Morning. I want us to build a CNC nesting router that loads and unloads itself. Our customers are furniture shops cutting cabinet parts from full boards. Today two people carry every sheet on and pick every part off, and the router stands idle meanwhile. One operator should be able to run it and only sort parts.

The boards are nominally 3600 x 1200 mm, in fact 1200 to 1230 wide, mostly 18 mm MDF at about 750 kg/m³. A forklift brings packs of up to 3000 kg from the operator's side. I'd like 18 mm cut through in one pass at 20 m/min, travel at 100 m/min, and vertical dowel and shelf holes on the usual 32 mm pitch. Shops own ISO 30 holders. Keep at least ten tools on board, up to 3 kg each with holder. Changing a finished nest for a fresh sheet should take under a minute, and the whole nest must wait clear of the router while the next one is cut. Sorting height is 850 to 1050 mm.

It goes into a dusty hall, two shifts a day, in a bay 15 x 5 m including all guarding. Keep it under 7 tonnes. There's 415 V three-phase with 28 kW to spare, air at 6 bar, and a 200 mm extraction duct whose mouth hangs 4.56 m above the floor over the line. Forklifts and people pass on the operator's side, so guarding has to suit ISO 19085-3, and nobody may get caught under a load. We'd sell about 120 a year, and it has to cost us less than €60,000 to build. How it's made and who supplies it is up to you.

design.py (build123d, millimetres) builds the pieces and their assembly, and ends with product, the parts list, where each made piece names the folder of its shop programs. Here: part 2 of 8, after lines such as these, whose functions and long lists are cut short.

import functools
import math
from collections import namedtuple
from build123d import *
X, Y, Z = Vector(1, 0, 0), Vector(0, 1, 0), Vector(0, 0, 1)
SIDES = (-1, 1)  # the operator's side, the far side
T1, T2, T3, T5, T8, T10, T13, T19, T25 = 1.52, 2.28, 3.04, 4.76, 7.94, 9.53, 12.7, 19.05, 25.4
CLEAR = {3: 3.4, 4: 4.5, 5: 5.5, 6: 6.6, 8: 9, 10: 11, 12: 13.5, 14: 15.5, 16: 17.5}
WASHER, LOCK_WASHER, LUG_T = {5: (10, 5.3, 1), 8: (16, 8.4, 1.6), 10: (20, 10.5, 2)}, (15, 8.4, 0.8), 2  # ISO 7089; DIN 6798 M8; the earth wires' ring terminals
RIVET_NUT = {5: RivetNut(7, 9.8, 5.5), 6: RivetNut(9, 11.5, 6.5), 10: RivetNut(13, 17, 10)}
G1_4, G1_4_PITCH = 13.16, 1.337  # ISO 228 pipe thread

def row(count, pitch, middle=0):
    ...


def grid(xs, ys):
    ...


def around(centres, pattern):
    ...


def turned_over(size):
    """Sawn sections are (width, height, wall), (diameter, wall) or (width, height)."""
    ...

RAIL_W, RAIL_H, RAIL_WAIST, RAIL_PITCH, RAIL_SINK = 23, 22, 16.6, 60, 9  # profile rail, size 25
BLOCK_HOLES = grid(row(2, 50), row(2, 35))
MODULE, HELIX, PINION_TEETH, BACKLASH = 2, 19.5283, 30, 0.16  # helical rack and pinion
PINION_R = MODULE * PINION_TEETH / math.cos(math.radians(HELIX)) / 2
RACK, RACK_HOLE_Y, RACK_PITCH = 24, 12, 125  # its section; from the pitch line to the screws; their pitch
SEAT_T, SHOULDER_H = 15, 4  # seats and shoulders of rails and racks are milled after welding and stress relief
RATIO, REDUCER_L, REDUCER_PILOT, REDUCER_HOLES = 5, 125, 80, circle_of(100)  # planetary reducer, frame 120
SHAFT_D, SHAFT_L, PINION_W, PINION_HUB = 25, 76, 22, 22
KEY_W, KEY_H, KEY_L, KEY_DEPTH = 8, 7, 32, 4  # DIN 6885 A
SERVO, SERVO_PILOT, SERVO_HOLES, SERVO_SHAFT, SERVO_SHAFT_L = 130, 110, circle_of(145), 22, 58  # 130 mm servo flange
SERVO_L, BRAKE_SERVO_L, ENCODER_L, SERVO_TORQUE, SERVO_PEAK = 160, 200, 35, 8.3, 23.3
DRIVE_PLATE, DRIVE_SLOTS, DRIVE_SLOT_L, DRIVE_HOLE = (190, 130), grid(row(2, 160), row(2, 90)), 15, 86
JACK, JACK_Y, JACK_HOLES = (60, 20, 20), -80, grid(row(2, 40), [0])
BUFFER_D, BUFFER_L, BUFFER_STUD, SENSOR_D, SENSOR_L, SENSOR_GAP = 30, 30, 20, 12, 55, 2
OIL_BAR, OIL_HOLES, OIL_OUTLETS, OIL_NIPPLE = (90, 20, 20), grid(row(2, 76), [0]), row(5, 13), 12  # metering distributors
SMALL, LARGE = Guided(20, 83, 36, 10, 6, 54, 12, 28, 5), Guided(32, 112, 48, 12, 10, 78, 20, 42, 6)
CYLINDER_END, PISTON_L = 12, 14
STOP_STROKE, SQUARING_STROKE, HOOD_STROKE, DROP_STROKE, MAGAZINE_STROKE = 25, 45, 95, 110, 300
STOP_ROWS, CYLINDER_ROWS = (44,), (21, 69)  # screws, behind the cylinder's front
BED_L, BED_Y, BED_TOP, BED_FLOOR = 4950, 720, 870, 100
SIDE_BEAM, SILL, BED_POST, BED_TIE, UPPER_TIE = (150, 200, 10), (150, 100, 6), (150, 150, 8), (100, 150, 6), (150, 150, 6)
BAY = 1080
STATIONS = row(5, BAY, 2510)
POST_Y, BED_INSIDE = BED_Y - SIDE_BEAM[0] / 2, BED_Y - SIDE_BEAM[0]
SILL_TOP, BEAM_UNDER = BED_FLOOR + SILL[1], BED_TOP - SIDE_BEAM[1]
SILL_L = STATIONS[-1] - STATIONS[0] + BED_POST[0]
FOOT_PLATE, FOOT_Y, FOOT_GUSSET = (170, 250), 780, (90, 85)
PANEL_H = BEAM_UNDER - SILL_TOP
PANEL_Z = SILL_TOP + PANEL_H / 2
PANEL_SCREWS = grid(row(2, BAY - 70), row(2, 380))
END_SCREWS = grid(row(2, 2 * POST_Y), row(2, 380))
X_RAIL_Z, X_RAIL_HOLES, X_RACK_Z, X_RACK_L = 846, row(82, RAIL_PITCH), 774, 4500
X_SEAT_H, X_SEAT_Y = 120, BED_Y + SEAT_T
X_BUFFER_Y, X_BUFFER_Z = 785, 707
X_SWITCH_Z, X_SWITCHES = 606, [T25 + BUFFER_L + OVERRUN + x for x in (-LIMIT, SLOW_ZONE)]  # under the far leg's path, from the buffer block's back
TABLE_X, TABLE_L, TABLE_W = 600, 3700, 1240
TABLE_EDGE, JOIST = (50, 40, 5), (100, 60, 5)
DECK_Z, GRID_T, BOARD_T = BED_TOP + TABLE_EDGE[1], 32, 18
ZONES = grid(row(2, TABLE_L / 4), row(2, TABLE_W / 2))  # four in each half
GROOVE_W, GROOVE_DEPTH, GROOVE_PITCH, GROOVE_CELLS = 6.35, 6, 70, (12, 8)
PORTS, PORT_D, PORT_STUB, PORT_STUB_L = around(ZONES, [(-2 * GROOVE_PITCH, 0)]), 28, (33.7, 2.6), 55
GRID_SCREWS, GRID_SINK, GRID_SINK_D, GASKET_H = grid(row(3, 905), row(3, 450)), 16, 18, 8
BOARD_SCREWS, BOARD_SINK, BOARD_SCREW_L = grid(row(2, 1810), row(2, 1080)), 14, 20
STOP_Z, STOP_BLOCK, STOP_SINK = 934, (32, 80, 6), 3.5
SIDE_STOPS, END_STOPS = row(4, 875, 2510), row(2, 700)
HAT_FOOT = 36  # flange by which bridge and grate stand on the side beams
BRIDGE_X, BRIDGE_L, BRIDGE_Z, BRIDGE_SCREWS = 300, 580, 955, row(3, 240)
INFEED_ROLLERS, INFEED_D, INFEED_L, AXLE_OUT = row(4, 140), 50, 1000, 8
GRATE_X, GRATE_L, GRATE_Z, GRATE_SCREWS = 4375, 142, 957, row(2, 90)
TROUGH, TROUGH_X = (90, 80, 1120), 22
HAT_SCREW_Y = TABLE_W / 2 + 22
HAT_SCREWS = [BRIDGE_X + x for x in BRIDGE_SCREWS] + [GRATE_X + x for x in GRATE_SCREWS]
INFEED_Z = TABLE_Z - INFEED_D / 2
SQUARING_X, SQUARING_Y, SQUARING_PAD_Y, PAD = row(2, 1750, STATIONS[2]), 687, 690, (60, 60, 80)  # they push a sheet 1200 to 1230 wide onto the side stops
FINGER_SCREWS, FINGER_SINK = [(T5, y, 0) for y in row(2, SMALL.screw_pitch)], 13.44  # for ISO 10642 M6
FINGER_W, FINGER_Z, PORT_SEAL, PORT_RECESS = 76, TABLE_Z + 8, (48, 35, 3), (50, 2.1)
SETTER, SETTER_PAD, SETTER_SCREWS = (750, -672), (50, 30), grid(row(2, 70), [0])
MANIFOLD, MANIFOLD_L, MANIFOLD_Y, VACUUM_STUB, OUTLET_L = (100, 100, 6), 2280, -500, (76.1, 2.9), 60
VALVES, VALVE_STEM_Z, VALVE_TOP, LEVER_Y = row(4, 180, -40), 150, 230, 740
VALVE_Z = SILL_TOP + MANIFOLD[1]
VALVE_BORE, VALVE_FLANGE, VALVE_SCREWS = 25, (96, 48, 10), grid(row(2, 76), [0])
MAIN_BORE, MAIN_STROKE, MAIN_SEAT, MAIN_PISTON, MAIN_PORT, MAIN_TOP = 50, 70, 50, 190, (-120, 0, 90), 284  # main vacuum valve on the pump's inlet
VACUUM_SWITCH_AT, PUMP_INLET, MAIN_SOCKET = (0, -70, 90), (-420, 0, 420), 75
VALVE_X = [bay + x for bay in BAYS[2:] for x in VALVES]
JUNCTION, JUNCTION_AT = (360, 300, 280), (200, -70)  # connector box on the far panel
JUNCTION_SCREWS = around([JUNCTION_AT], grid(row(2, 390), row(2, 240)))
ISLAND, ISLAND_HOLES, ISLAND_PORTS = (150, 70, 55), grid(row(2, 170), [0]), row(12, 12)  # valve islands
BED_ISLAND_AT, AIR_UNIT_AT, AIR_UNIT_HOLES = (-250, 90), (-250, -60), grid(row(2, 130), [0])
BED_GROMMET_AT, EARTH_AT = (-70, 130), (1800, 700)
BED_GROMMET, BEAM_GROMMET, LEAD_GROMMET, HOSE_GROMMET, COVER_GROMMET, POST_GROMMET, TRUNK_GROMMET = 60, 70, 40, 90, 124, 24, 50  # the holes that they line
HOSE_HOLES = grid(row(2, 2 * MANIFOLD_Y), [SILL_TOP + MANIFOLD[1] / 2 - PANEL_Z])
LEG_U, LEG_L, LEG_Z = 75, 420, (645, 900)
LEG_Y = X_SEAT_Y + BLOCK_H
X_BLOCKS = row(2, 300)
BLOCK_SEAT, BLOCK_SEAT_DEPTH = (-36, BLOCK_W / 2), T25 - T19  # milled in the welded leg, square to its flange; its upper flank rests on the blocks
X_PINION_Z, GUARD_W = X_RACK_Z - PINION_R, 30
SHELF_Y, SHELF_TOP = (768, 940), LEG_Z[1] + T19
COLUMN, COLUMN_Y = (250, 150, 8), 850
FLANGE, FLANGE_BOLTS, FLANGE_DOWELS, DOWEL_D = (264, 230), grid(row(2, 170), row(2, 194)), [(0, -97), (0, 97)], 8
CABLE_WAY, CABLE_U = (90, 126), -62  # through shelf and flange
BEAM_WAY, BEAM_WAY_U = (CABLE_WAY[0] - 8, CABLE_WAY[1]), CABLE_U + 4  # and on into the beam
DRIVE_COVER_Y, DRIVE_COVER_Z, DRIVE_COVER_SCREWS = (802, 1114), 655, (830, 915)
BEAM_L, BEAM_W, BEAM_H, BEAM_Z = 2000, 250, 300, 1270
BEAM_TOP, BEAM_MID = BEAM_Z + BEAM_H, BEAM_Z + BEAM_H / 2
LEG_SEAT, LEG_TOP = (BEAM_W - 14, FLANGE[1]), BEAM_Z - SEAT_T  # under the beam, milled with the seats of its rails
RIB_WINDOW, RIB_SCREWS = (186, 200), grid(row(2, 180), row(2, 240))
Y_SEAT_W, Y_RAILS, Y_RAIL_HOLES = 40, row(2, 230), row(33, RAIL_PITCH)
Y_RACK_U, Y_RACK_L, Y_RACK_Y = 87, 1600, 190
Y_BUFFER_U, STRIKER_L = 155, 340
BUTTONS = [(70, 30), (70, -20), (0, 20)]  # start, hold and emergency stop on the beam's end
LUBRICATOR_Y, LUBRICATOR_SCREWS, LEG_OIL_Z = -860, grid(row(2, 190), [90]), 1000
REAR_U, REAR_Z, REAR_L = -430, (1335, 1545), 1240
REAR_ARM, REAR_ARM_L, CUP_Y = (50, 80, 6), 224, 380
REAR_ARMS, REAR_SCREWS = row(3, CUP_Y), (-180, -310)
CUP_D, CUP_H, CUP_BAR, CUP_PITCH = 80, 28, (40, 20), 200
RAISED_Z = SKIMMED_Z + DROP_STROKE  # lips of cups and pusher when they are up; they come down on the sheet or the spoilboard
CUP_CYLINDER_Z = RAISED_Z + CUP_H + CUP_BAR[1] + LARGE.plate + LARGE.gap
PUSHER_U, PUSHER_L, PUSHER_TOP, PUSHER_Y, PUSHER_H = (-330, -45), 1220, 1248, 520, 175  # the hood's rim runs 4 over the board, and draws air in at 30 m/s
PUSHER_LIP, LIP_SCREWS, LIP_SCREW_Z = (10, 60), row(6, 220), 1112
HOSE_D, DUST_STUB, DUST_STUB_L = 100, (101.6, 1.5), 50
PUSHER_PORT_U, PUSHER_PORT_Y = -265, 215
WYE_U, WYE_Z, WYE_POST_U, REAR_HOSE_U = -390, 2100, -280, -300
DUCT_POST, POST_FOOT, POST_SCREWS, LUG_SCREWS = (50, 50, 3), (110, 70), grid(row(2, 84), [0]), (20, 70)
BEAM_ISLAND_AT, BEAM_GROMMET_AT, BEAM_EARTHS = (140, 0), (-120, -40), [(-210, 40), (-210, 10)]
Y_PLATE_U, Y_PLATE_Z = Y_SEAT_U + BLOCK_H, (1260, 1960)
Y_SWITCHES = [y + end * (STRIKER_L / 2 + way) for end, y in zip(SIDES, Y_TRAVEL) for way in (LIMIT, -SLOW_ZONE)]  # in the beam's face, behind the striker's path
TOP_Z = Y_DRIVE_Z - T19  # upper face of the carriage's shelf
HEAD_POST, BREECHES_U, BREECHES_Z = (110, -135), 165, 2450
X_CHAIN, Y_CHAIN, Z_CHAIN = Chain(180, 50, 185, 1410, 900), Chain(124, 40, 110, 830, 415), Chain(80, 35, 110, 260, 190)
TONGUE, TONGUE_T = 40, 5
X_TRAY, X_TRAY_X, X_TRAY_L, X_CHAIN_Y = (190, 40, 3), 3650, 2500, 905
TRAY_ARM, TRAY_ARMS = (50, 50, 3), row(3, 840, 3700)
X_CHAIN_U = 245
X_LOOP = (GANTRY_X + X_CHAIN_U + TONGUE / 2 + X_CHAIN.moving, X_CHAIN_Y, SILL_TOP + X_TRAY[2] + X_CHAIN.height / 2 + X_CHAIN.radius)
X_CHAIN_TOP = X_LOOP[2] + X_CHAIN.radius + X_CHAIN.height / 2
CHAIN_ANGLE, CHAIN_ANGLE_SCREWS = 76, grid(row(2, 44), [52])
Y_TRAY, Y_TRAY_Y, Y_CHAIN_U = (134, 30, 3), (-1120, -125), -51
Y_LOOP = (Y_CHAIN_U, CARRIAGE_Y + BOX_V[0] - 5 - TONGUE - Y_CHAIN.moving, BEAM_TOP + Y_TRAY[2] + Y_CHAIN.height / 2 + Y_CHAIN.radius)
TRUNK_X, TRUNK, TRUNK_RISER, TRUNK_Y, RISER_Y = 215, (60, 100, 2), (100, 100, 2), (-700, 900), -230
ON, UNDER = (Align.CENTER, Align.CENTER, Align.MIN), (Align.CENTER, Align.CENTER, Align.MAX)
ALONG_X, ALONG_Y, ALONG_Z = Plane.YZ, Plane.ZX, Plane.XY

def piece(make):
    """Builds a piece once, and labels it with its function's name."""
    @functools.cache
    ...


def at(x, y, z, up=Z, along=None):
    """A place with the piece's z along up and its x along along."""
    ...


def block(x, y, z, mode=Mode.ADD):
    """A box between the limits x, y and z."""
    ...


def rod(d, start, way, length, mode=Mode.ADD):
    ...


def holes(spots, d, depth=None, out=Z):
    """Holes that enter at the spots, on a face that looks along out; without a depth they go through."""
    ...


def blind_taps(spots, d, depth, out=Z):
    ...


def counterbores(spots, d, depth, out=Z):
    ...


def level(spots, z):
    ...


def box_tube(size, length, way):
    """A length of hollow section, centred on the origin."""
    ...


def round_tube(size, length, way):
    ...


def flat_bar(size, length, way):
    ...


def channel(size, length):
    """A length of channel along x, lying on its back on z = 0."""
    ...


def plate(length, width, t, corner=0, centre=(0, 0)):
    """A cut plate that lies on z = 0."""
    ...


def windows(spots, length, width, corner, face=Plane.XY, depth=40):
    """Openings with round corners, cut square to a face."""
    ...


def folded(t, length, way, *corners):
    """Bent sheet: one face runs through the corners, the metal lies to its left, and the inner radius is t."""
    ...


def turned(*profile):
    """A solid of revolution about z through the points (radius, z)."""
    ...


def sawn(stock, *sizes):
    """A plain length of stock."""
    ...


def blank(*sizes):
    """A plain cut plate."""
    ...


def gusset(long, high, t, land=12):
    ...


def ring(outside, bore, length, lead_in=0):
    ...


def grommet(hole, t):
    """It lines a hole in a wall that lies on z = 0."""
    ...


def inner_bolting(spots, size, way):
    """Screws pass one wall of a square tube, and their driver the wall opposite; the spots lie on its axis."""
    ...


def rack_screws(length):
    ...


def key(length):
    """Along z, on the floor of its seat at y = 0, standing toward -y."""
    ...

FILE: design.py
@piece
def make_reducer_output():
    with BuildPart() as carrier:
        shoulder = PINION_W + PINION_HUB - SHAFT_L
        turned((0, -SHAFT_L), (SHAFT_D / 2 - 1, -SHAFT_L), (SHAFT_D / 2, 1 - SHAFT_L), (SHAFT_D / 2, shoulder), (17.5, shoulder), (17.5, 21.1), (40.9, 21.1), (40.9, 56.9), (8.1, 56.9), (8.1, 30), (0, 30))
        with Locations((0, KEY_DEPTH - SHAFT_D / 2, shoulder - 6 - KEY_L / 2)):
            add(key(KEY_L), mode=Mode.SUBTRACT)
    return carrier.part


@piece
def make_reducer_input():
    with BuildPart() as sun:
        floor = REDUCER_L - SERVO_SHAFT_L - 2
        turned((0, 31), (8, 31), (8, 58), (25.9, 58), (25.9, 110), (SERVO_SHAFT / 2, 110), (SERVO_SHAFT / 2, floor), (0, floor))
    return sun.part


def servo(length):
    """Its flange on z = 0, the shaft toward -z, the two plugs on +y."""
    with BuildPart() as case:
        plate(SERVO, SERVO, 12, 10)
        with BuildSketch(Plane.XY.offset(12)):
            Rectangle(SERVO - 2, SERVO - 2)
            with Locations(*grid(row(2, SERVO), row(2, SERVO))):
                RectangleRounded(48, 48, 9, mode=Mode.SUBTRACT)
        extrude(amount=length - ENCODER_L - 12)
        turned((0, length - ENCODER_L), (52, length - ENCODER_L), (50, length - 4), (46, length), (0, length))
        turned((0, -6), (SERVO_PILOT / 2 - 0.8, -6), (SERVO_PILOT / 2 - 0.02, -5.2), (SERVO_PILOT / 2 - 0.02, 0), (0, 0))
        rod(30, (0, 60, length - ENCODER_L - 30), Y, 30)  # power plug, with the brake's pins
        rod(20, (0, 45, length - ENCODER_L / 2), Y, 40)  # encoder plug
        holes(SERVO_HOLES, CLEAR[8])
        holes([(0, 0, -6)], SERVO_SHAFT + 0.1, length - 10, -Z)
        rod(79, (0, 0, 24), Z, 82, Mode.SUBTRACT)
    return case.part


@piece
def make_servo():
    return servo(SERVO_L)


@piece
def make_z_servo():
    return servo(BRAKE_SERVO_L)


@piece
def make_servo_rotor():
    with BuildPart() as rotor:
        r = SERVO_SHAFT / 2
        turned((0, -SERVO_SHAFT_L), (r - 1, -SERVO_SHAFT_L), (r, 1 - SERVO_SHAFT_L), (r, 24.1), (39, 24.1), (39, 105.9), (r, 105.9), (r, 140), (0, 140))
    return rotor.part


@piece
def make_drive_plate():
    with BuildPart() as part:
        plate(*DRIVE_PLATE, T19, 8)
        Hole(REDUCER_PILOT / 2)
        counterbores(REDUCER_HOLES, 8, 9, -Z)
        windows(DRIVE_SLOTS, CLEAR[8], DRIVE_SLOT_L, CLEAR[8])
    return part.part


@piece
def make_jack_block():  # sets the tooth mesh
    with BuildPart() as part:
        flat_bar(JACK[1:], JACK[0], ALONG_X)
        holes(JACK_HOLES, CLEAR[6])
        holes([(0, 0, 0)], 8, out=Y)
    return part.part


@piece
def make_buffer():
    with BuildPart() as pad:
        turned((0, -BUFFER_STUD), (4, -BUFFER_STUD), (4, 0), (BUFFER_D / 2, 0), (BUFFER_D / 2, BUFFER_L - 6), (BUFFER_D / 2 - 4, BUFFER_L), (0, BUFFER_L))
    return pad.part


@piece
def make_limit_switch():
    """Its sensing face on z = 0, its body toward -z."""
    with BuildPart() as sensor:
        Cylinder(SENSOR_D / 2, SENSOR_L - 6, align=UNDER)
        Cylinder(4.5, SENSOR_L, align=UNDER)
    return sensor.part


def buffer_block(stand_off):
    with BuildPart() as part:
        plate(stand_off + 20, 74, T25, centre=(10 - stand_off / 2, 0))
        Hole(4)
    return part.part


def cylinder_screws(size, rows=CYLINDER_ROWS):
    return grid([-x for x in rows], row(2, size.screw_pitch))


def plate_screws(size):
    return [(size.gap + size.plate, y, size.thick / 2) for y in row(2, size.screw_pitch)]


def cylinder(size, stroke, rows=CYLINDER_ROWS):
    """A guided cylinder: it lies on z = 0, its front at x = 0, and pushes toward +x."""
    length = stroke + PISTON_L + 2 * CYLINDER_END
    with BuildPart() as body:
        block((-length, 0), row(2, size.width), (0, size.thick))
        chamfer(body.edges().filter_by(Axis.X), 2)
        holes([(0, y, size.thick / 2) for y in row(2, size.guide_pitch)], size.guide + 0.06, length, X)
        holes([(0, 0, size.thick / 2)], size.bore / 2 + 0.06, CYLINDER_END, X)
        rod(size.bore, (-CYLINDER_END, 0, size.thick / 2), -X, stroke + PISTON_L, Mode.SUBTRACT)
        holes(cylinder_screws(size, rows), CLEAR[size.screw])
        for y in row(2, size.guide_pitch + 10):  # grooves for the reed switches
            block((-length, 0), (y - 2, y + 2), (size.thick - 3, size.thick), Mode.SUBTRACT)
        for x in (-8, 8 - length):  # push-in fittings
            rod(12, (x, 0, size.thick), Z, 12)
    return body.part


def cylinder_rod(size, stroke):
    with BuildPart() as slide:
        block((size.gap, size.gap + size.plate), row(2, size.width - 2), (2, size.thick - 2))
        for y in row(2, size.guide_pitch):
            rod(size.guide, (size.gap, y, size.thick / 2), -X, size.gap + stroke + PISTON_L + 2 * CYLINDER_END)
        rod(size.bore / 2, (size.gap, 0, size.thick / 2), -X, size.gap + CYLINDER_END + stroke)
        rod(size.bore - 0.06, (-CYLINDER_END - stroke, 0, size.thick / 2), -X, PISTON_L)
        holes(plate_screws(size), 6, size.plate, X)
    return slide.part


@piece
def make_stop_cylinder():
    return cylinder(SMALL, STOP_STROKE, STOP_ROWS)


@piece
def make_stop_rod():
    return cylinder_rod(SMALL, STOP_STROKE)


@piece
def make_squaring_cylinder():
    return cylinder(SMALL, SQUARING_STROKE, CYLINDER_ROWS[:1])


@piece
def make_squaring_rod():
    return cylinder_rod(SMALL, SQUARING_STROKE)


@piece
def make_hood_cylinder():
    return cylinder(SMALL, HOOD_STROKE)


@piece
def make_hood_rod():
    return cylinder_rod(SMALL, HOOD_STROKE)


@piece
def make_drop_cylinder():
    with BuildPart() as body:
        add(cylinder(LARGE, DROP_STROKE))
        block((-125, -85), row(2, 50), (LARGE.thick, LARGE.thick + 14))  # rod lock, which a spring shuts when the air fails
    return body.part


@piece
def make_drop_rod():
    return cylinder_rod(LARGE, DROP_STROKE)


@piece
def make_magazine_cylinder():
    return cylinder(LARGE, MAGAZINE_STROKE)


@piece
def make_magazine_rod():
    return cylinder_rod(LARGE, MAGAZINE_STROKE)


@piece
def make_valve_island():
    with BuildPart() as island:
        plate(ISLAND[0] + 36, 40, 5, 4)
        plate(ISLAND[0], ISLAND[1], 25)
        with Locations(*[(x, 0, 25) for x in ISLAND_PORTS]):
            Box(10, ISLAND[1] - 6, ISLAND[2] - 25, align=ON)
        holes(ISLAND_HOLES, CLEAR[5])
    return island.part


@piece
def make_oil_distributor():
    """It lies on z = 0, with its metering nipples toward -y."""
    with BuildPart() as bar:
        plate(*OIL_BAR, 2)
        for x in OIL_OUTLETS:
            rod(9, (x, -OIL_BAR[1] / 2, OIL_BAR[2] / 2), -Y, OIL_NIPPLE)
        holes(OIL_HOLES, CLEAR[5])
    return bar.part


def seat(width, length, shoulder, screws):
    """A milled seat along x, centred on the origin; its shoulder stands between the given limits in y."""
    with BuildPart() as bar:
        flat_bar((width, SEAT_T), length, ALONG_X)
        block(row(2, length), shoulder, (SEAT_T / 2, SEAT_T / 2 + SHOULDER_H))
        holes(screws, 6)
    return bar.part


def tongue_screws(size, run):
    """Where the end of the fixed (-1) or moving (1) run is screwed on, as (x, z)."""
    return [((size.moving if run > 0 else size.fixed) + TONGUE / 2, z) for z in row(2, size.width - 40)]


def tongue_face(size, run, mount):
    return run * (size.radius + mount * size.height / 2)


def energy_chain(size, mount=1):
    """The loop's centre is the origin; both runs point to +x. Its ends are screwed on outside (1) or inside (-1) the loop."""
    link, r, h = 1.25 * size.height, size.radius, size.height
    joints = [Pos(x, -r) for x in row(int(size.fixed // link), link, size.fixed / 2)]
    joints += [Rot(0, 0, -a) * Pos(0, -r) for a in row(round(math.pi * r / link), math.degrees(link / r), 90)]
    joints += [Pos(x, r) * Rot(0, 0, 180) for x in row(int(size.moving // link), link, size.moving / 2)]
    with BuildSketch() as band:
        with BuildLine():
            for edge in (r + h / 2, r - h / 2):
                Line((size.fixed, -edge), (0, -edge))
                ThreePointArc((0, -edge), (-edge, 0), (0, edge))
                Line((0, edge), (size.moving, edge))
            Line((size.fixed, -r - h / 2), (size.fixed, -r + h / 2))
            Line((size.moving, r - h / 2), (size.moving, r + h / 2))
        make_face()
        with Locations(*joints):
            Circle(h / 7, mode=Mode.SUBTRACT)
            with Locations((link / 2, h / 2)):
                Rectangle(3, h * 0.7, mode=Mode.SUBTRACT)
    with BuildPart() as chain:
        for run in (-1, 1):
            end, face = tongue_screws(size, run)[0][0] + TONGUE / 2, tongue_face(size, run, mount)
            block((end - TONGUE - 8, end), (face, face - run * mount * TONGUE_T), row(2, size.width))
            holes([(x, face, z) for x, z in tongue_screws(size, run)], CLEAR[5], TONGUE_T, run * mount * Y)
        for z in (-size.width / 2, size.width / 2 - 6):
            extrude(Pos(0, 0, z) * band.sketch, 6, dir=Z)
        with Locations(*joints), Locations((0, 3.5 - h / 2), (0, h / 2 - 3.5)):
            Box(link / 3, 4, size.width - 4)
    return chain.part


@piece
def make_x_energy_chain():
    return energy_chain(X_CHAIN)


@piece
def make_y_energy_chain():
    return energy_chain(Y_CHAIN)


@piece
def make_z_energy_chain():
    return energy_chain(Z_CHAIN, -1)


@piece
def make_stop_button():
    """For a 22.5 panel hole; the panel's face is z = 0."""
    with BuildPart() as head:
        turned((0, -20), (11, -20), (11, 0), (15, 0), (15, 8), (11, 10), (11, 18), (20, 20), (20, 28), (14, 32), (0, 33))
    return head.part


@piece
def make_push_button():
    with BuildPart() as head:
        turned((0, -20), (11, -20), (11, 0), (14.5, 0), (14.5, 10), (11.5, 10), (11.5, 12), (0, 12))
    return head.part


@piece
def make_contact_block():
    with BuildPart() as body:
        Box(30, 40, 42, align=UNDER)
        holes([(0, 0)], 22, 22)
    return body.part


def duct_branch(trunk, trunk_l, legs, leg_l, lug):
    """A trunk along z that forks downward; its lug, between the given limits in x and y, faces the post."""
    with BuildPart() as fork:
        block(*lug, (LUG_SCREWS[0] - 15, LUG_SCREWS[1] + 15))
        for wall, mode in ((0, Mode.ADD), (1.5, Mode.SUBTRACT)):
            r, throat = trunk / 2 - wall, DUST_STUB[0] / 2 + 6 - wall
            with BuildPart(mode=Mode.PRIVATE) as shell:
                turned((0, -55 + wall), (throat, -55 + wall), (r + 6, 0), (r + 6, trunk_l - 60), (r, trunk_l - 55), (r, trunk_l), (0, trunk_l))
                for way in legs:
                    rod(DUST_STUB[0] - 2 * wall, (0, 0, 0), way, leg_l)
            add(shell.part, mode=mode)
    return fork.part


# ================================================================ Bed and table
@piece
def make_side_beam_cap():
    return blank(SIDE_BEAM[0] - 8, SIDE_BEAM[1] - 8, T5, 16)


@piece
def make_near_side_beam():
    with BuildPart() as beam:
        box_tube(SIDE_BEAM, BED_L, ALONG_X)
        top = SIDE_BEAM[1] / 2
        holes([(x - BED_L / 2, POST_Y - HAT_SCREW_Y, top) for x in HAT_SCREWS], 6, SIDE_BEAM[2])
    return beam.part


@piece
def make_far_side_beam():
    with BuildPart() as beam:
        box_tube(SIDE_BEAM, BED_L, ALONG_X)
        holes([(x - BED_L / 2, HAT_SCREW_Y - POST_Y, SIDE_BEAM[1] / 2) for x in HAT_SCREWS], 6, SIDE_BEAM[2])
        holes([(EARTH_AT[0] - BED_L / 2, SIDE_BEAM[0] / 2, EARTH_AT[1] - BED_TOP + SIDE_BEAM[1] / 2)], 8, SIDE_BEAM[2], Y)
    return beam.part


@piece
def make_earth_lug():
    with BuildPart() as lug:
        plate(34, 16, LUG_T, 6, (9, 0))
        rod(9, (18, 0, 4.5), X, 16)
        Hole(WASHER[8][1] / 2)
    return lug.part


@piece
def make_earth_lock_washer():
    return ring(*LOCK_WASHER)


@piece
def make_sill():
    return sawn(box_tube, SILL, SILL_L, ALONG_X)


def bed_post(ends):
    with BuildPart() as post:
        box_tube(BED_POST, PANEL_H, ALONG_Z)
        half, wall = BED_POST[0] / 2, BED_POST[2]
        holes([(x - math.copysign(BAY / 2, x), -half, z) for x, z in PANEL_SCREWS if not ends or x < 0], 5, wall, -Y)
        if ends:
            holes([(-half, 0, z) for y, z in END_SCREWS if y > 0], 5, wall, -X)
    return post.part


@piece
def make_bed_post():
    return bed_post(False)


@piece
def make_corner_post():
    return bed_post(True)


@piece
def make_upper_tie():
    return sawn(box_tube, UPPER_TIE, 2 * BED_INSIDE, ALONG_Y)


@piece
def make_lower_tie():
    return sawn(box_tube, BED_TIE, 2 * BED_INSIDE, ALONG_Y)


@piece
def make_foot_plate():
    with BuildPart() as part:
        plate(*FOOT_PLATE, T19, 12, (0, 40 - FOOT_PLATE[1] / 2))
        Hole(10)
    return part.part


@piece
def make_foot_gusset():
    return gusset(*FOOT_GUSSET, T13)


def levelling_foot(thread, stud, base):
    with BuildPart() as foot:
        turned((0, 0), (base / 2, 0), (base / 2, 8), (thread, 22), (thread / 2, 24), (thread / 2, 24 + stud), (0, 24 + stud))
    return foot.part


@piece
def make_bed_foot():
    return levelling_foot(20, 120, 100)


X_SEAT_Z, X_SEAT_L = BED_TOP - X_SEAT_H / 2, BED_L / 2  # two lengths a side, for the 3 m table
X_SHOULDER = (X_RACK_Z + RACK - MODULE - X_SEAT_Z, X_RAIL_Z - RAIL_W / 2 - X_SEAT_Z)


@piece
def make_rail_seat():
    """The rail stands on its shoulder, and the rack's back bears up against it."""
    screws = grid(X_RAIL_HOLES, [X_RAIL_Z - X_SEAT_Z]) + around([(0, X_RACK_Z - X_SEAT_Z)], rack_screws(X_RACK_L))
    return seat(X_SEAT_H, X_SEAT_L, X_SHOULDER, [(x - X_SEAT_L / 2, y) for x, y in screws if x > 0])


@piece
def make_left_rail_seat():
    with BuildPart() as bar:
        add(make_rail_seat())
        mirror(about=Plane.YZ, mode=Mode.REPLACE)
    return bar.part


@piece
def make_x_buffer_block():
    return buffer_block(X_BUFFER_Y - BED_Y)


@piece
def make_x_switch_bracket():
    """The origin lies in its upper face, under the buffer block's back."""
    with BuildPart() as part:
        folded(T5, 36, Plane.XZ, (X_SWITCHES[1] + 20, 0), (0, 0), (0, X_BUFFER_Z - X_SWITCH_Z))
        holes(grid(X_SWITCHES, [0]), SENSOR_D)
    return part.part


@piece
def make_table_edge():
    return sawn(box_tube, TABLE_EDGE, TABLE_L, ALONG_X)


@piece
def make_stop_edge():
    with BuildPart() as tube:
        add(make_table_edge())
        holes([(x + d - TABLE_X - TABLE_L / 2, -TABLE_EDGE[0] / 2, 0) for x in SIDE_STOPS for d in row(2, SMALL.screw_pitch)], 5, TABLE_EDGE[2], -Y)
    return tube.part


@piece
def make_joist():
    return sawn(box_tube, JOIST, 2 * BED_INSIDE, ALONG_Y)


@piece
def make_end_joist():
    with BuildPart() as tube:
        add(make_joist())
        z = STOP_Z - STOP_ROWS[0] - DECK_Z + JOIST[0] / 2
        holes([(JOIST[1] / 2, y + d, z) for y in END_STOPS for d in row(2, SMALL.screw_pitch)], 5, JOIST[2], X)
    return tube.part


@piece
def make_table_deck():
    with BuildPart() as deck:
        plate(TABLE_L / 2, TABLE_W, T8)
        holes(PORTS, PORT_STUB[0] + 0.1)
        holes(GRID_SCREWS, 8)
    return deck.part


@piece
def make_port_stub():
    return sawn(round_tube, PORT_STUB, PORT_STUB_L, ALONG_Z)


def zone_border(inset=0):
    return [cells * GROOVE_PITCH + GROOVE_W - 2 * inset for cells in GROOVE_CELLS]


@piece
def make_grid_plate():
    with BuildPart() as table:
        plate(TABLE_L / 2, TABLE_W, GRID_T)
        holes(PORTS, PORT_D)
        holes(PORTS, *PORT_RECESS, -Z)
        holes(GRID_SCREWS, CLEAR[8])
        holes(level(GRID_SCREWS, GRID_T), GRID_SINK_D, GRID_SINK)
        holes(BOARD_SCREWS, 8)
        with BuildSketch(Plane.XY.offset(GRID_T)):
            with Locations(*ZONES):
                RectangleRounded(*zone_border(), GROOVE_W / 2)
                with GridLocations(GROOVE_PITCH, GROOVE_PITCH, *GROOVE_CELLS):
                    Rectangle(GROOVE_PITCH - GROOVE_W, GROOVE_PITCH - GROOVE_W, mode=Mode.SUBTRACT)
        extrude(amount=-GROOVE_DEPTH, mode=Mode.SUBTRACT)
    return table.part


@piece
def make_zone_gasket():  # at its free height; the spoilboard presses it into its groove
    with BuildPart() as cord:
        with BuildSketch():
            RectangleRounded(*zone_border(), GROOVE_W / 2)
            Rectangle(*zone_border(GROOVE_W), mode=Mode.SUBTRACT)
        extrude(amount=GASKET_H)
    return cord.part


@piece
def make_port_seal():  # at its free height; the grid plate presses it onto the deck
    return ring(*PORT_SEAL)


@piece
def make_spoilboard():
    with BuildPart() as board:
        plate(TABLE_L / 2, TABLE_W, BOARD_T)
        counterbores(level(BOARD_SCREWS, BOARD_T), 8, BOARD_SINK)
    return board.part


@piece
def make_spoilboard_screw():  # of nylon, which does the cutter no harm
    with BuildPart() as screw:
        turned((0, -BOARD_SCREW_L), (4, -BOARD_SCREW_L), (4, 0), (7, 0), (7, 3), (6, 4), (0, 4))
        with BuildSketch(Plane.XY.offset(4)):
            RegularPolygon(2.5, 6, major_radius=False)
        extrude(amount=-3, mode=Mode.SUBTRACT)
    return screw.part


@piece
def make_stop_block():
    with BuildPart() as part:
        flat_bar((STOP_BLOCK[2], STOP_BLOCK[0]), STOP_BLOCK[1], ALONG_Y)
        counterbores([(0, y, STOP_BLOCK[2] / 2) for y in row(2, SMALL.screw_pitch)], 6, STOP_SINK)
    return part.part


@piece
def make_squaring_pad():
    with BuildPart() as pad:
        flat_bar(PAD[:2], PAD[2], ALONG_X)
        blind_taps([(x + SQUARING_PAD_Y - SQUARING_Y, y, PAD[1] / 2) for x, y in cylinder_screws(SMALL, CYLINDER_ROWS[:1])], 5, 14)
    return pad.part


def finger_angle():
    """The origin lies in the middle of the cylinder's plate."""
    reach, top = SQUARING_Y - SMALL.gap - SMALL.plate - TABLE_W / 2, FINGER_Z - BED_TOP - PAD[1] - SMALL.thick / 2
    with BuildPart() as finger:
        folded(T5, FINGER_W, Plane.XZ, (reach, top), (0, top), (0, -12))
        holes(FINGER_SCREWS, CLEAR[6], T5, X)
    return finger.part


@piece
def make_squaring_finger():  # it reaches over the spoilboard
    with BuildPart() as finger:
        add(finger_angle())
        with Locations(*[at(*spot, X) for spot in FINGER_SCREWS]):
            CounterSinkHole(CLEAR[6] / 2, FINGER_SINK / 2, T5, 90)
    return finger.part


def hat(length, top, screws):
    """A deck as wide as the table, on legs that stand on the side beams at z = 0."""
    edge, high = TABLE_W / 2, top - BED_TOP
    folded(T3, length, ALONG_X, (edge + HAT_FOOT, T3), (edge, T3), (edge, high), (-edge, high), (-edge, T3), (-edge - HAT_FOOT, T3))
    holes(level(grid(screws, row(2, 2 * HAT_SCREW_Y)), T3), CLEAR[6], T3)


@piece
def make_bridge_deck():
    with BuildPart() as deck:
        hat(BRIDGE_L, BRIDGE_Z, BRIDGE_SCREWS)
        windows(grid(INFEED_ROLLERS, [0]), INFEED_D + 4, INFEED_L + 2 * AXLE_OUT, 4, Plane.XY.offset(BRIDGE_Z - BED_TOP))
    return deck.part


@piece
def make_bridge_cheek():
    with BuildPart() as cheek:
        plate(BRIDGE_L - 60, 36, T5, centre=(0, BRIDGE_Z - T3 - 18 - INFEED_Z))
        holes(grid(INFEED_ROLLERS, [0]), CLEAR[6])
    return cheek.part


def gravity_roller(length):
    with BuildPart() as shell:
        Cylinder(INFEED_D / 2, length)
        chamfer(shell.edges().filter_by(GeomType.CIRCLE), 2)
        Cylinder(INFEED_D / 2 - 1.5, length - 40, mode=Mode.SUBTRACT)
        Hole(6.05)
    return shell.part


def roller_axle(length):
    with BuildPart() as axle:
        Cylinder(6, length + 2 * AXLE_OUT)
        for end in SIDES:
            rod(18, (0, 0, end * (length / 2 + 0.2)), end * Z, 3)
            holes([(0, 0, end * (length / 2 + AXLE_OUT))], 6, 15, end * Z)
    return axle.part


@piece
def make_infeed_roller():
    return gravity_roller(INFEED_L)


@piece
def make_infeed_axle():
    return roller_axle(INFEED_L)


@piece
def make_dust_grate():
    with BuildPart() as grate:
        hat(GRATE_L, GRATE_Z, GRATE_SCREWS)
        top = Plane.XY.offset(GRATE_Z - BED_TOP)
        windows(grid([-GRATE_L / 2], END_STOPS), 2 * SMALL.thick, SMALL.width + 6, 4, top)
        windows(grid([TROUGH_X], row(45, 24)), TROUGH[0] - 20, 8, 4, top)
    return grate.part


@piece
def make_dust_trough():
    with BuildPart() as trough:
        w, h, length = TROUGH
        folded(T1, length, Plane.XZ, (-w / 2, 0), (-w / 2, -h), (w / 2, -h), (w / 2, 0))
        holes([(0, 0)], VACUUM_STUB[0] - 2 * VACUUM_STUB[1])
    return trough.part


@piece
def make_trough_end():
    return blank(TROUGH[0], TROUGH[1], T1, 0, (0, -TROUGH[1] / 2))


@piece
def make_outlet_stub():
    return sawn(round_tube, VACUUM_STUB, OUTLET_L, ALONG_Z)


@piece
def make_setter_pad():  # it lifts the setter into the cutter's reach
    with BuildPart() as pad:
        flat_bar(SETTER_PAD, 90, ALONG_X)
        blind_taps(level(SETTER_SCREWS, SETTER_PAD[1] / 2), 6, 14)
    return pad.part


@piece
def make_tool_setter():
    with BuildPart() as setter:
        plate(90, 44, 10, 6)
        turned((0, 10), (20, 10), (20, 62), (12, 66), (12, 74), (16, 74), (16, 82), (0, 82))
        holes(SETTER_SCREWS, CLEAR[6])
    return setter.part


def side_panel(t=T2):
    plate(BAY - 3, PANEL_H - 2, t, 3)
    holes(PANEL_SCREWS, CLEAR[5] + 1)


@piece
def make_bed_panel():
    with BuildPart() as panel:
        side_panel()
    return panel.part


@piece
def make_valve_panel():
    with BuildPart() as panel:
        side_panel()
        holes(grid(VALVES, [VALVE_Z + VALVE_STEM_Z - PANEL_Z]), 22)
    return panel.part


@piece
def make_service_panel():
    with BuildPart() as panel:
        side_panel(T5)
        holes(JUNCTION_SCREWS + around([BED_ISLAND_AT], ISLAND_HOLES) + around([AIR_UNIT_AT], AIR_UNIT_HOLES), 5)
        holes([BED_GROMMET_AT], BED_GROMMET)
    return panel.part


@piece
def make_bed_grommet():
    return grommet(BED_GROMMET, T5)


@piece
def make_end_panel():
    with BuildPart() as panel:
        plate(2 * BED_Y, BEAM_UNDER - BED_FLOOR - 2, T2, 3, (0, (BED_FLOOR - SILL_TOP) / 2))
        holes(END_SCREWS, CLEAR[5] + 1)
        holes(HOSE_HOLES, HOSE_GROMMET)
    return panel.part


@piece
def make_hose_grommet():
    return grommet(HOSE_GROMMET, T2)


@piece
def make_vacuum_manifold():
    with BuildPart() as tube:
        box_tube(MANIFOLD, MANIFOLD_L, ALONG_X)
        valves = [(x - STATIONS[3], 0) for x in VALVE_X]
        holes(level(valves, MANIFOLD[1] / 2), VALVE_BORE, MANIFOLD[2])
        holes(level(around(valves, VALVE_SCREWS), MANIFOLD[1] / 2), 6, MANIFOLD[2])
    return tube.part


@piece
def make_manifold_cap():
    return blank(MANIFOLD[0] - 4, MANIFOLD[1] - 4, T5, 10)


@piece
def make_manifold_outlet():
    with BuildPart() as cap:
        add(make_manifold_cap())
        Hole(VACUUM_STUB[0] / 2 - VACUUM_STUB[1])
    return cap.part


@piece
def make_zone_valve():
    with BuildPart() as valve:
        z = VALVE_STEM_Z
        plate(*VALVE_FLANGE, 12)
        turned((0, 0), (17, 0), (17, z - 45), (28, z - 35), (28, z + 35), (21, z + 45), (16, z + 45), (16, VALVE_TOP), (0, VALVE_TOP))
        Hole(VALVE_BORE / 2)
        holes(VALVE_SCREWS, CLEAR[6])
        rod(24, (0, -24, z), -Y, 26)
        holes([(0, -50, z)], 14.1, 40, -Y)
        with Locations((0, 0, z)):
            Sphere(21.05, mode=Mode.SUBTRACT)
    return valve.part


@piece
def make_valve_ball():
    """With its stem, which points along z; the bore lies along y."""
    with BuildPart() as ball:
        Sphere(21)
        Cylinder(7, LEVER_Y + MANIFOLD_Y, align=ON)
        Box(9, 9, LEVER_Y + MANIFOLD_Y + 12, align=ON)
        holes([(0, 0, 0)], VALVE_BORE, out=Y)
    return ball.part


@piece
def make_valve_lever():
    """It hangs down when the valve is open."""
    with BuildPart() as lever:
        with BuildSketch():
            Circle(18)
            with Locations((0, -62)):
                SlotOverall(136, 24, rotation=90)
            Rectangle(9, 9, mode=Mode.SUBTRACT)
        extrude(amount=12)
    return lever.part


@piece
def make_junction_box():  # sold with a gland for each cable, which are left out
    with BuildPart() as box:
        length, high, deep = JUNCTION
        plate(length + 60, high - 30, 3, 6)
        plate(length, high, deep, 8)
        block(row(2, length - 12), row(2, high - 12), (3, deep - 3), Mode.SUBTRACT)
        with Locations(*level(grid(row(4, 80), [0]), deep)):  # sockets for the cabinet's cables
            Box(44, 120, 28, align=ON)
        holes(around([(-JUNCTION_AT[0], -JUNCTION_AT[1])], JUNCTION_SCREWS), CLEAR[5])
    return box.part


@piece
def make_air_service_unit():
    with BuildPart() as unit:
        plate(150, 40, 4, 4)
        block(row(2, 106), row(2, 44), (0, 62))
        for x in row(2, 54):
            rod(42, (x, -22, 35), -Y, 95)
        rod(36, (-27, 22, 35), Y, 40)
        rod(40, (-27, 0, 62), Z, 18)
        holes(AIR_UNIT_HOLES, CLEAR[5])
    return unit.part


@piece
def make_tray_arm():
    return sawn(box_tube, TRAY_ARM, X_CHAIN_Y + X_TRAY[0] / 2 - BED_Y, ALONG_Y)


@piece
def make_x_chain_tray():
    with BuildPart() as tray:
        channel(X_TRAY, X_TRAY_L)
        holes([(X_LOOP[0] - x - X_TRAY_X, y) for x, y in tongue_screws(X_CHAIN, -1)], CLEAR[5])
    return tray.part


@piece
def make_floor_trunk():
    with BuildPart() as trunk:
        box_tube(TRUNK, TRUNK_Y[1] - TRUNK_Y[0], ALONG_Y)
        holes([(0, RISER_Y - sum(TRUNK_Y) / 2, TRUNK[0] / 2)], TRUNK_GROMMET, TRUNK[2])
    return trunk.part


@piece
def make_trunk_grommet():
    return grommet(TRUNK_GROMMET, TRUNK[2])


@piece
def make_trunk_riser():
    return sawn(box_tube, TRUNK_RISER, BEAM_UNDER - TRUNK[0], ALONG_Z)


@piece
def make_vacuum_pump():
    with BuildPart() as pump:
        for x in row(2, 600):
            block((x - 30, x + 30), row(2, 420), (0, 50))
        block((-430, 60), row(2, 380), (50, 330))
        rod(270, (60, 0, 185), X, 400)
        block((200, 330), row(2, 120), (310, 370))
        block((240, 360), row(2, 220), (50, 80))
        rod(200, (-250, 0, 330), Z, 170)  # inlet filter
        rod(VACUUM_STUB[0], PUMP_INLET, X, 80)
    return pump.part


@piece
def make_main_vacuum_valve():
    """Three chambers, from below: to the pump at +x, to the table at -x, and the vent."""
    with BuildPart() as body:
        way, vent = VACUUM_STUB[0] - 2 * VACUUM_STUB[1], MAIN_SEAT + MAIN_STROKE + 20
        turned((0, -50), (65, -50), (65, MAIN_PISTON - 10), (32, MAIN_PISTON - 10), (32, MAIN_TOP), (0, MAIN_TOP))
        rod(90, (0, 0, 0), X, MAIN_SOCKET + 30)
        rod(VACUUM_STUB[0], MAIN_PORT, X, -MAIN_PORT[0])
        rod(26, VACUUM_SWITCH_AT, Y, 15)
        for z, high in ((-40, MAIN_SEAT + 30), (MAIN_SEAT, MAIN_STROKE + 10), (vent, 30)):
            rod(110, (0, 0, z), Z, high, Mode.SUBTRACT)
        rod(way, (0, 0, 0), Z, vent, Mode.SUBTRACT)
        rod(way, (0, 0, 0), X, MAIN_SOCKET, Mode.SUBTRACT)
        rod(VACUUM_STUB[0], (MAIN_SOCKET, 0, 0), X, 30, Mode.SUBTRACT)
        holes([MAIN_PORT], way, -MAIN_PORT[0], -X)
        holes([VACUUM_SWITCH_AT], G1_4, 20, -Y)
        windows([(0, vent + 15)], 60, 20, 6, Plane.XZ, 70)
        rod(16.06, (0, 0, vent), Z, MAIN_PISTON - vent, Mode.SUBTRACT)
        rod(MAIN_BORE, (0, 0, MAIN_PISTON), Z, MAIN_STROKE + PISTON_L, Mode.SUBTRACT)
    return body.part


@piece
def make_main_valve_poppet():
    """Down, it shuts off the pump and vents the table; up, it shuts the vent."""
    with BuildPart() as poppet:
        r = MAIN_BORE / 2 - 0.03
        turned((0, MAIN_SEAT), (41, MAIN_SEAT), (41, MAIN_SEAT + 10), (8, MAIN_SEAT + 10), (8, MAIN_PISTON), (r, MAIN_PISTON), (r, MAIN_PISTON + PISTON_L), (0, MAIN_PISTON + PISTON_L))
    return poppet.part


@piece
def make_vacuum_switch():
    with BuildPart() as switch:
        turned((0, -9), (G1_4 / 2, -9), (G1_4 / 2, 0), (9, 0), (9, 8), (15, 8), (15, 50), (0, 50))
        with BuildSketch():
            RegularPolygon(9.5, 6, major_radius=False)
        extrude(amount=8)
    return switch.part

# ================================================================ Gantry
def leg_foot_plate():
    """The origin lies on the rail, between the blocks."""
    with BuildPart() as foot:
        block(row(2, LEG_L), [z - X_RAIL_Z for z in LEG_Z], (-BLOCK_SEAT_DEPTH, T19))
        pinion = [(0, X_PINION_Z - X_RAIL_Z)]
        holes(around(grid(X_BLOCKS, [0]), BLOCK_HOLES), CLEAR[6])
        holes(pinion, DRIVE_HOLE)
        holes(around(pinion, DRIVE_SLOTS), 8)
        holes(around(pinion, around([(0, JACK_Y)], JACK_HOLES)), 6)
        holes(around([(LEG_U - X_CHAIN_U, X_CHAIN_TOP - X_RAIL_Z)], CHAIN_ANGLE_SCREWS), 6)
    return foot.part


@piece
def make_leg_foot():
    with BuildPart() as foot:
        add(leg_foot_plate())
        block(row(2, LEG_L), BLOCK_SEAT, (-BLOCK_SEAT_DEPTH, 0), Mode.SUBTRACT)
    return foot.part


@piece
def make_pinion_guard():
    """The origin lies on the pinion's axis; its ends stop 3 under the rack's teeth."""
    with BuildPart() as guard:
        r, top = DRIVE_HOLE / 2 + 2 + T3, PINION_R - MODULE - 3
        folded(T3, GUARD_W, ALONG_Z, (-r, top), (-r, -r), (r, -r), (r, top))
    return guard.part


@piece
def make_leg_shelf():
    """Its origin lies under the column's middle; turned over, it serves the other side."""
    with BuildPart() as shelf:
        plate(LEG_L, SHELF_Y[1] - SHELF_Y[0], T19, centre=(LEG_U, sum(SHELF_Y) / 2 - COLUMN_Y))
        windows([(CABLE_U, 0)], *CABLE_WAY, 20)
        for end in SIDES:
            blind_taps([(LEG_U + end * LEG_L / 2, y - COLUMN_Y, T19 / 2) for y in DRIVE_COVER_SCREWS], 5, 10, end * X)
    return shelf.part


@piece
def make_leg_gusset():
    return gusset(130, 110, T13)


@piece
def make_leg_column():
    with BuildPart() as column:
        length = LEG_TOP - T19 - SHELF_TOP
        box_tube(COLUMN, length, ALONG_Z)
        holes([(-COLUMN[0] / 2, y, LEG_OIL_Z - SHELF_TOP - length / 2) for y, z in OIL_HOLES], 5, COLUMN[2], -X)
    return column.part


@piece
def make_leg_flange():
    with BuildPart() as flange:
        plate(*FLANGE, T19, 8)
        windows([(CABLE_U, 0)], *CABLE_WAY, 20)
        holes(FLANGE_BOLTS, CLEAR[12])  # the legs find their span on the rails; then the dowels are reamed
        holes(FLANGE_DOWELS, DOWEL_D)
    return flange.part


@piece
def make_leg_seat():
    with BuildPart() as pad:
        plate(*LEG_SEAT, SEAT_T, 8)
        windows([(BEAM_WAY_U, 0)], *BEAM_WAY, 20)
        holes(FLANGE_BOLTS, 10)
        holes(FLANGE_DOWELS, DOWEL_D)
    return pad.part


@piece
def make_drive_cover():
    """The origin lies on its outer face, at the top."""
    with BuildPart() as cover:
        half, deep, high = LEG_L / 2 + T1, DRIVE_COVER_Y[1] - DRIVE_COVER_Y[0], SHELF_TOP - DRIVE_COVER_Z
        folded(T1, high, Plane.XY.offset(-high / 2), (-half, deep), (-half, 0), (half, 0), (half, deep))
        holes([(0, DRIVE_COVER_Y[1] - y, -T19 / 2) for y in DRIVE_COVER_SCREWS], CLEAR[5], out=X)
        windows(grid(row(2, 110), row(8, 22, -high / 2)), 80, 8, 4, Plane.XZ)
    return cover.part


@piece
def make_drive_cover_top():
    return blank(LEG_L + 2 * T1, DRIVE_COVER_Y[1] - SHELF_Y[1], T1, 2 * T1)


@piece
def make_chain_angle():
    with BuildPart() as angle:
        folded(T5, CHAIN_ANGLE, ALONG_X, (0, 75), (0, 0), (X_CHAIN_Y + X_CHAIN.width / 2 - LEG_Y - T19, 0))
        holes([(x, 0, z) for x, z in CHAIN_ANGLE_SCREWS], CLEAR[6], out=Y)
        holes([(0, X_CHAIN_Y + y - LEG_Y - T19) for x, y in tongue_screws(X_CHAIN, 1)], 5)
    return angle.part


BEAM_INSIDE = (BEAM_W - 2 * T13, BEAM_H - 2 * T13)


@piece
def make_beam_face():
    with BuildPart() as face:
        plate(BEAM_L, BEAM_H, T13)
        holes(grid(Y_SWITCHES, [0]), SENSOR_D)
    return face.part


@piece
def make_beam_back():
    with BuildPart() as back:
        plate(BEAM_L, BEAM_H, T13)
        front = PUSHER_TOP + LARGE.plate + LARGE.gap - BEAM_MID
        holes([(side * PUSHER_Y + y, front - x) for side in SIDES for x, y in cylinder_screws(LARGE)], 6)
        holes(around([(LUBRICATOR_Y, 0)], LUBRICATOR_SCREWS), 6)
        holes(around([BEAM_ISLAND_AT], ISLAND_HOLES), 5)
        holes([BEAM_GROMMET_AT], BEAM_GROMMET)
        holes(BEAM_EARTHS, 8)
    return back.part


@piece
def make_beam_grommet():
    return grommet(BEAM_GROMMET, T13)


@piece
def make_beam_bottom():
    with BuildPart() as bottom:
        plate(BEAM_INSIDE[0], BEAM_L, T13)
        legs = grid([0], row(2, 2 * COLUMN_Y))
        holes(around(legs, FLANGE_BOLTS), 10)
        holes(around(legs, FLANGE_DOWELS), DOWEL_D)
        windows(around(legs, [(BEAM_WAY_U, 0)]), *BEAM_WAY, 20)
    return bottom.part


@piece
def make_beam_top():
    with BuildPart() as top:
        plate(BEAM_INSIDE[0], BEAM_L, T13)
        windows([(Y_CHAIN_U + 1, Y_TRAY_Y[1] + 130)], Y_CHAIN.width - 14, 240, 12)
        holes([(Y_CHAIN_U + u, Y_LOOP[1] + y) for y, u in tongue_screws(Y_CHAIN, -1)], 5)
    return top.part


@piece
def make_beam_rib():
    with BuildPart() as rib:
        plate(*BEAM_INSIDE, T13)
        windows([(0, 0)], *RIB_WINDOW, 30)
    return rib.part


@piece
def make_beam_end_rib():
    with BuildPart() as rib:
        add(make_beam_rib())
        holes(RIB_SCREWS, 5)
    return rib.part


@piece
def make_beam_end_cover():
    with BuildPart() as cover:
        plate(Y_PLATE_U - 8 + BEAM_W / 2, BEAM_H, T3, 10, ((Y_PLATE_U - 8 - BEAM_W / 2) / 2, 0))
        holes(RIB_SCREWS, CLEAR[5])
        holes(BUTTONS, 22.5)
    return cover.part


Y_RAIL_SHOULDER, Y_RACK_SHOULDER = (-Y_SEAT_W / 2, -RAIL_W / 2), (RACK - MODULE - RACK_HOLE_Y, Y_SEAT_W / 2)


@piece
def make_y_rail_seat():
    return seat(Y_SEAT_W, 2 * Y_RAIL_HOLES[-1] + 40, Y_RAIL_SHOULDER, grid(Y_RAIL_HOLES, [0]))


@piece
def make_y_rack_seat():
    return seat(Y_SEAT_W, Y_RACK_L, Y_RACK_SHOULDER, [(x, 0) for x, y in rack_screws(Y_RACK_L)])


@piece
def make_y_buffer_block():
    return buffer_block(Y_BUFFER_U - BEAM_W / 2)


@piece
def make_y_chain_tray():
    with BuildPart() as tray:
        channel(Y_TRAY, Y_TRAY_Y[1] - Y_TRAY_Y[0])
        holes([(Y_LOOP[1] + x - sum(Y_TRAY_Y) / 2, y) for x, y in tongue_screws(Y_CHAIN, -1)], CLEAR[5])
    return tray.part


@piece
def make_lubricator():
    with BuildPart() as pump:
        plate(214, 60, 4, 6, (0, LUBRICATOR_SCREWS[0][1]))
        with BuildSketch(Plane.XZ.offset(-30)):
            with Locations((0, 62)):
                RectangleRounded(170, 120, 24)
        extrude(amount=160)  # tank
        block(row(2, 166), (30, 125), (0, 116))
        rod(56, (30, 80, 116), Z, 22)  # gauge
        holes(LUBRICATOR_SCREWS, CLEAR[6])
    return pump.part


def rear_arm(screws, thread):
    with BuildPart() as arm:
        box_tube(REAR_ARM, REAR_ARM_L, ALONG_X)
        holes([(u + BEAM_W / 2 + REAR_ARM_L / 2, 0, REAR_ARM[1] / 2) for u in screws], thread, REAR_ARM[2])
    return arm.part


@piece
def make_cup_arm():
    return rear_arm(REAR_SCREWS, 5)


@piece
def make_post_arm():
    return rear_arm([WYE_POST_U + x for x, y in POST_SCREWS], 6)


@piece
def make_cup_hanger():
    """The origin lies at the cylinder's front."""
    with BuildPart() as hanger:
        high = REAR_Z[1] - T1 - 4 - CUP_CYLINDER_Z
        plate(LARGE.width - 12, high, T13, 6, (0, high / 2))
        holes([(y, -x) for x, y in cylinder_screws(LARGE)], 6)
    return hanger.part


@piece
def make_rear_cover():
    """The origin lies on its upper rear edge."""
    with BuildPart() as cover:
        deep, high = -BEAM_W / 2 - REAR_U, REAR_Z[1] - REAR_Z[0]
        folded(T1, REAR_L, Plane.XZ, (deep, 0), (0, 0), (0, -high), (20, -high))
        holes(grid([u - REAR_U for u in REAR_SCREWS], row(2, 2 * CUP_Y)), CLEAR[5])
        holes(around([(WYE_POST_U - REAR_U, 0)], POST_SCREWS), CLEAR[6])
        holes(grid([REAR_HOSE_U - REAR_U], row(2, 2 * PUSHER_PORT_Y)), COVER_GROMMET)
    return cover.part


@piece
def make_cover_grommet():
    return grommet(COVER_GROMMET, T1)


@piece
def make_rear_cover_end():
    deep, high = -BEAM_W / 2 - REAR_U, REAR_Z[1] - REAR_Z[0]
    return blank(deep, high, T1, 2 * T1, (deep / 2, -high / 2))


@piece
def make_cup_bar():
    with BuildPart() as bar:
        flat_bar(turned_over(CUP_BAR), CUP_PITCH + 50, ALONG_Y)
        holes(grid([0], row(2, LARGE.screw_pitch)), CLEAR[6])
        holes(grid([0], row(2, CUP_PITCH)), G1_4)
    return bar.part


@piece
def make_cup_fitting():
    with BuildPart() as fitting:
        with BuildSketch():
            RegularPolygon(8.5, 6, major_radius=False)
        extrude(amount=-6)
        turned((0, 9), (G1_4 / 2, 9), (G1_4 / 2, -1), (6, -1), (6, -10.5), (7, -10.5), (6, -14), (6, -15), (0, -15))
        Hole(3)
    return fitting.part


@piece
def make_suction_cup():
    with BuildPart() as cup:
        turned((6, -6), (10, -6), (10, -13), (29, -18.5), (CUP_D / 2, 1 - CUP_H), (CUP_D / 2, -CUP_H), (26, -21.5), (6, -21.5), (6, -14), (7, -10.5), (6, -10.5))
    return cup.part


@piece
def make_vacuum_fitting():
    with BuildPart() as fitting:
        turned((3, -9), (G1_4 / 2, -9), (G1_4 / 2, 0), (8.5, 0), (8.5, 6), (7, 6), (7, 20), (3, 20))
    return fitting.part


@piece
def make_pusher_hood():
    """The origin lies on its upper front edge."""
    with BuildPart() as hood:
        wide = PUSHER_U[1] - PUSHER_U[0]
        folded(T3, PUSHER_L, Plane.XZ, (0, -PUSHER_H), (0, 0), (-wide, 0), (-wide, -PUSHER_H))
        holes(grid([PUSHER_PORT_U - PUSHER_U[1]], row(2, 2 * PUSHER_PORT_Y)), DUST_STUB[0] - 2 * DUST_STUB[1])
        holes(grid([-BEAM_W / 2 - LARGE.thick / 2 - PUSHER_U[1]], [y + d for y in row(2, 2 * PUSHER_Y) for d in row(2, LARGE.screw_pitch)]), CLEAR[6])
        holes([(0, y, LIP_SCREW_Z - PUSHER_TOP) for y in LIP_SCREWS], RIVET_NUT[5].hole, T3, X)
    return hood.part


@piece
def make_pusher_end():
    wide = PUSHER_U[1] - PUSHER_U[0]
    return blank(wide, PUSHER_H, T3, 2 * T3, (-wide / 2, -PUSHER_H / 2))


@piece
def make_pusher_lip():
    with BuildPart() as lip:
        flat_bar(turned_over(PUSHER_LIP), PUSHER_L, ALONG_X)
        holes(grid(LIP_SCREWS, [LIP_SCREW_Z - RAISED_Z - PUSHER_LIP[1] / 2]), CLEAR[5] + 1.5)
    return lip.part


@piece
def make_dust_stub():
    return sawn(round_tube, DUST_STUB, DUST_STUB_L, ALONG_Z)


@piece
def make_post_foot():
    with BuildPart() as foot:
        plate(*POST_FOOT, T8, 6)
        holes(POST_SCREWS, CLEAR[6])
        Hole(5)
    return foot.part


def duct_post(length, way):
    """On that side it carries a duct branch, whose fork lies 100 under its top."""
    with BuildPart() as post:
        box_tube(DUCT_POST, length, ALONG_Z)
        inner_bolting([(0, 0, length / 2 - 100 + z) for z in LUG_SCREWS], DUCT_POST, way)
    return post.part


WYE_POST_L, HEAD_POST_L = WYE_Z + 100 - REAR_Z[1] - T8, BREECHES_Z + 100 - TOP_Z - T8
WYE_LEGS = [Vector(0, side, -1).normalized() for side in SIDES]
BREECHES_LEGS = [Vector(way * 0.8, 0, -0.6) for way in (-1, 1)]
WYE_LEG, WYE_TRUNK, BREECHES_LEG, BREECHES_TRUNK = 150, 100, 190, 200
DAMPER_AT, ACTUATOR = 140, (50, 110)  # the dampers along the breeches' legs; where their rotary air actuators begin and end


@piece
def make_wye_post():
    return duct_post(WYE_POST_L, -X)
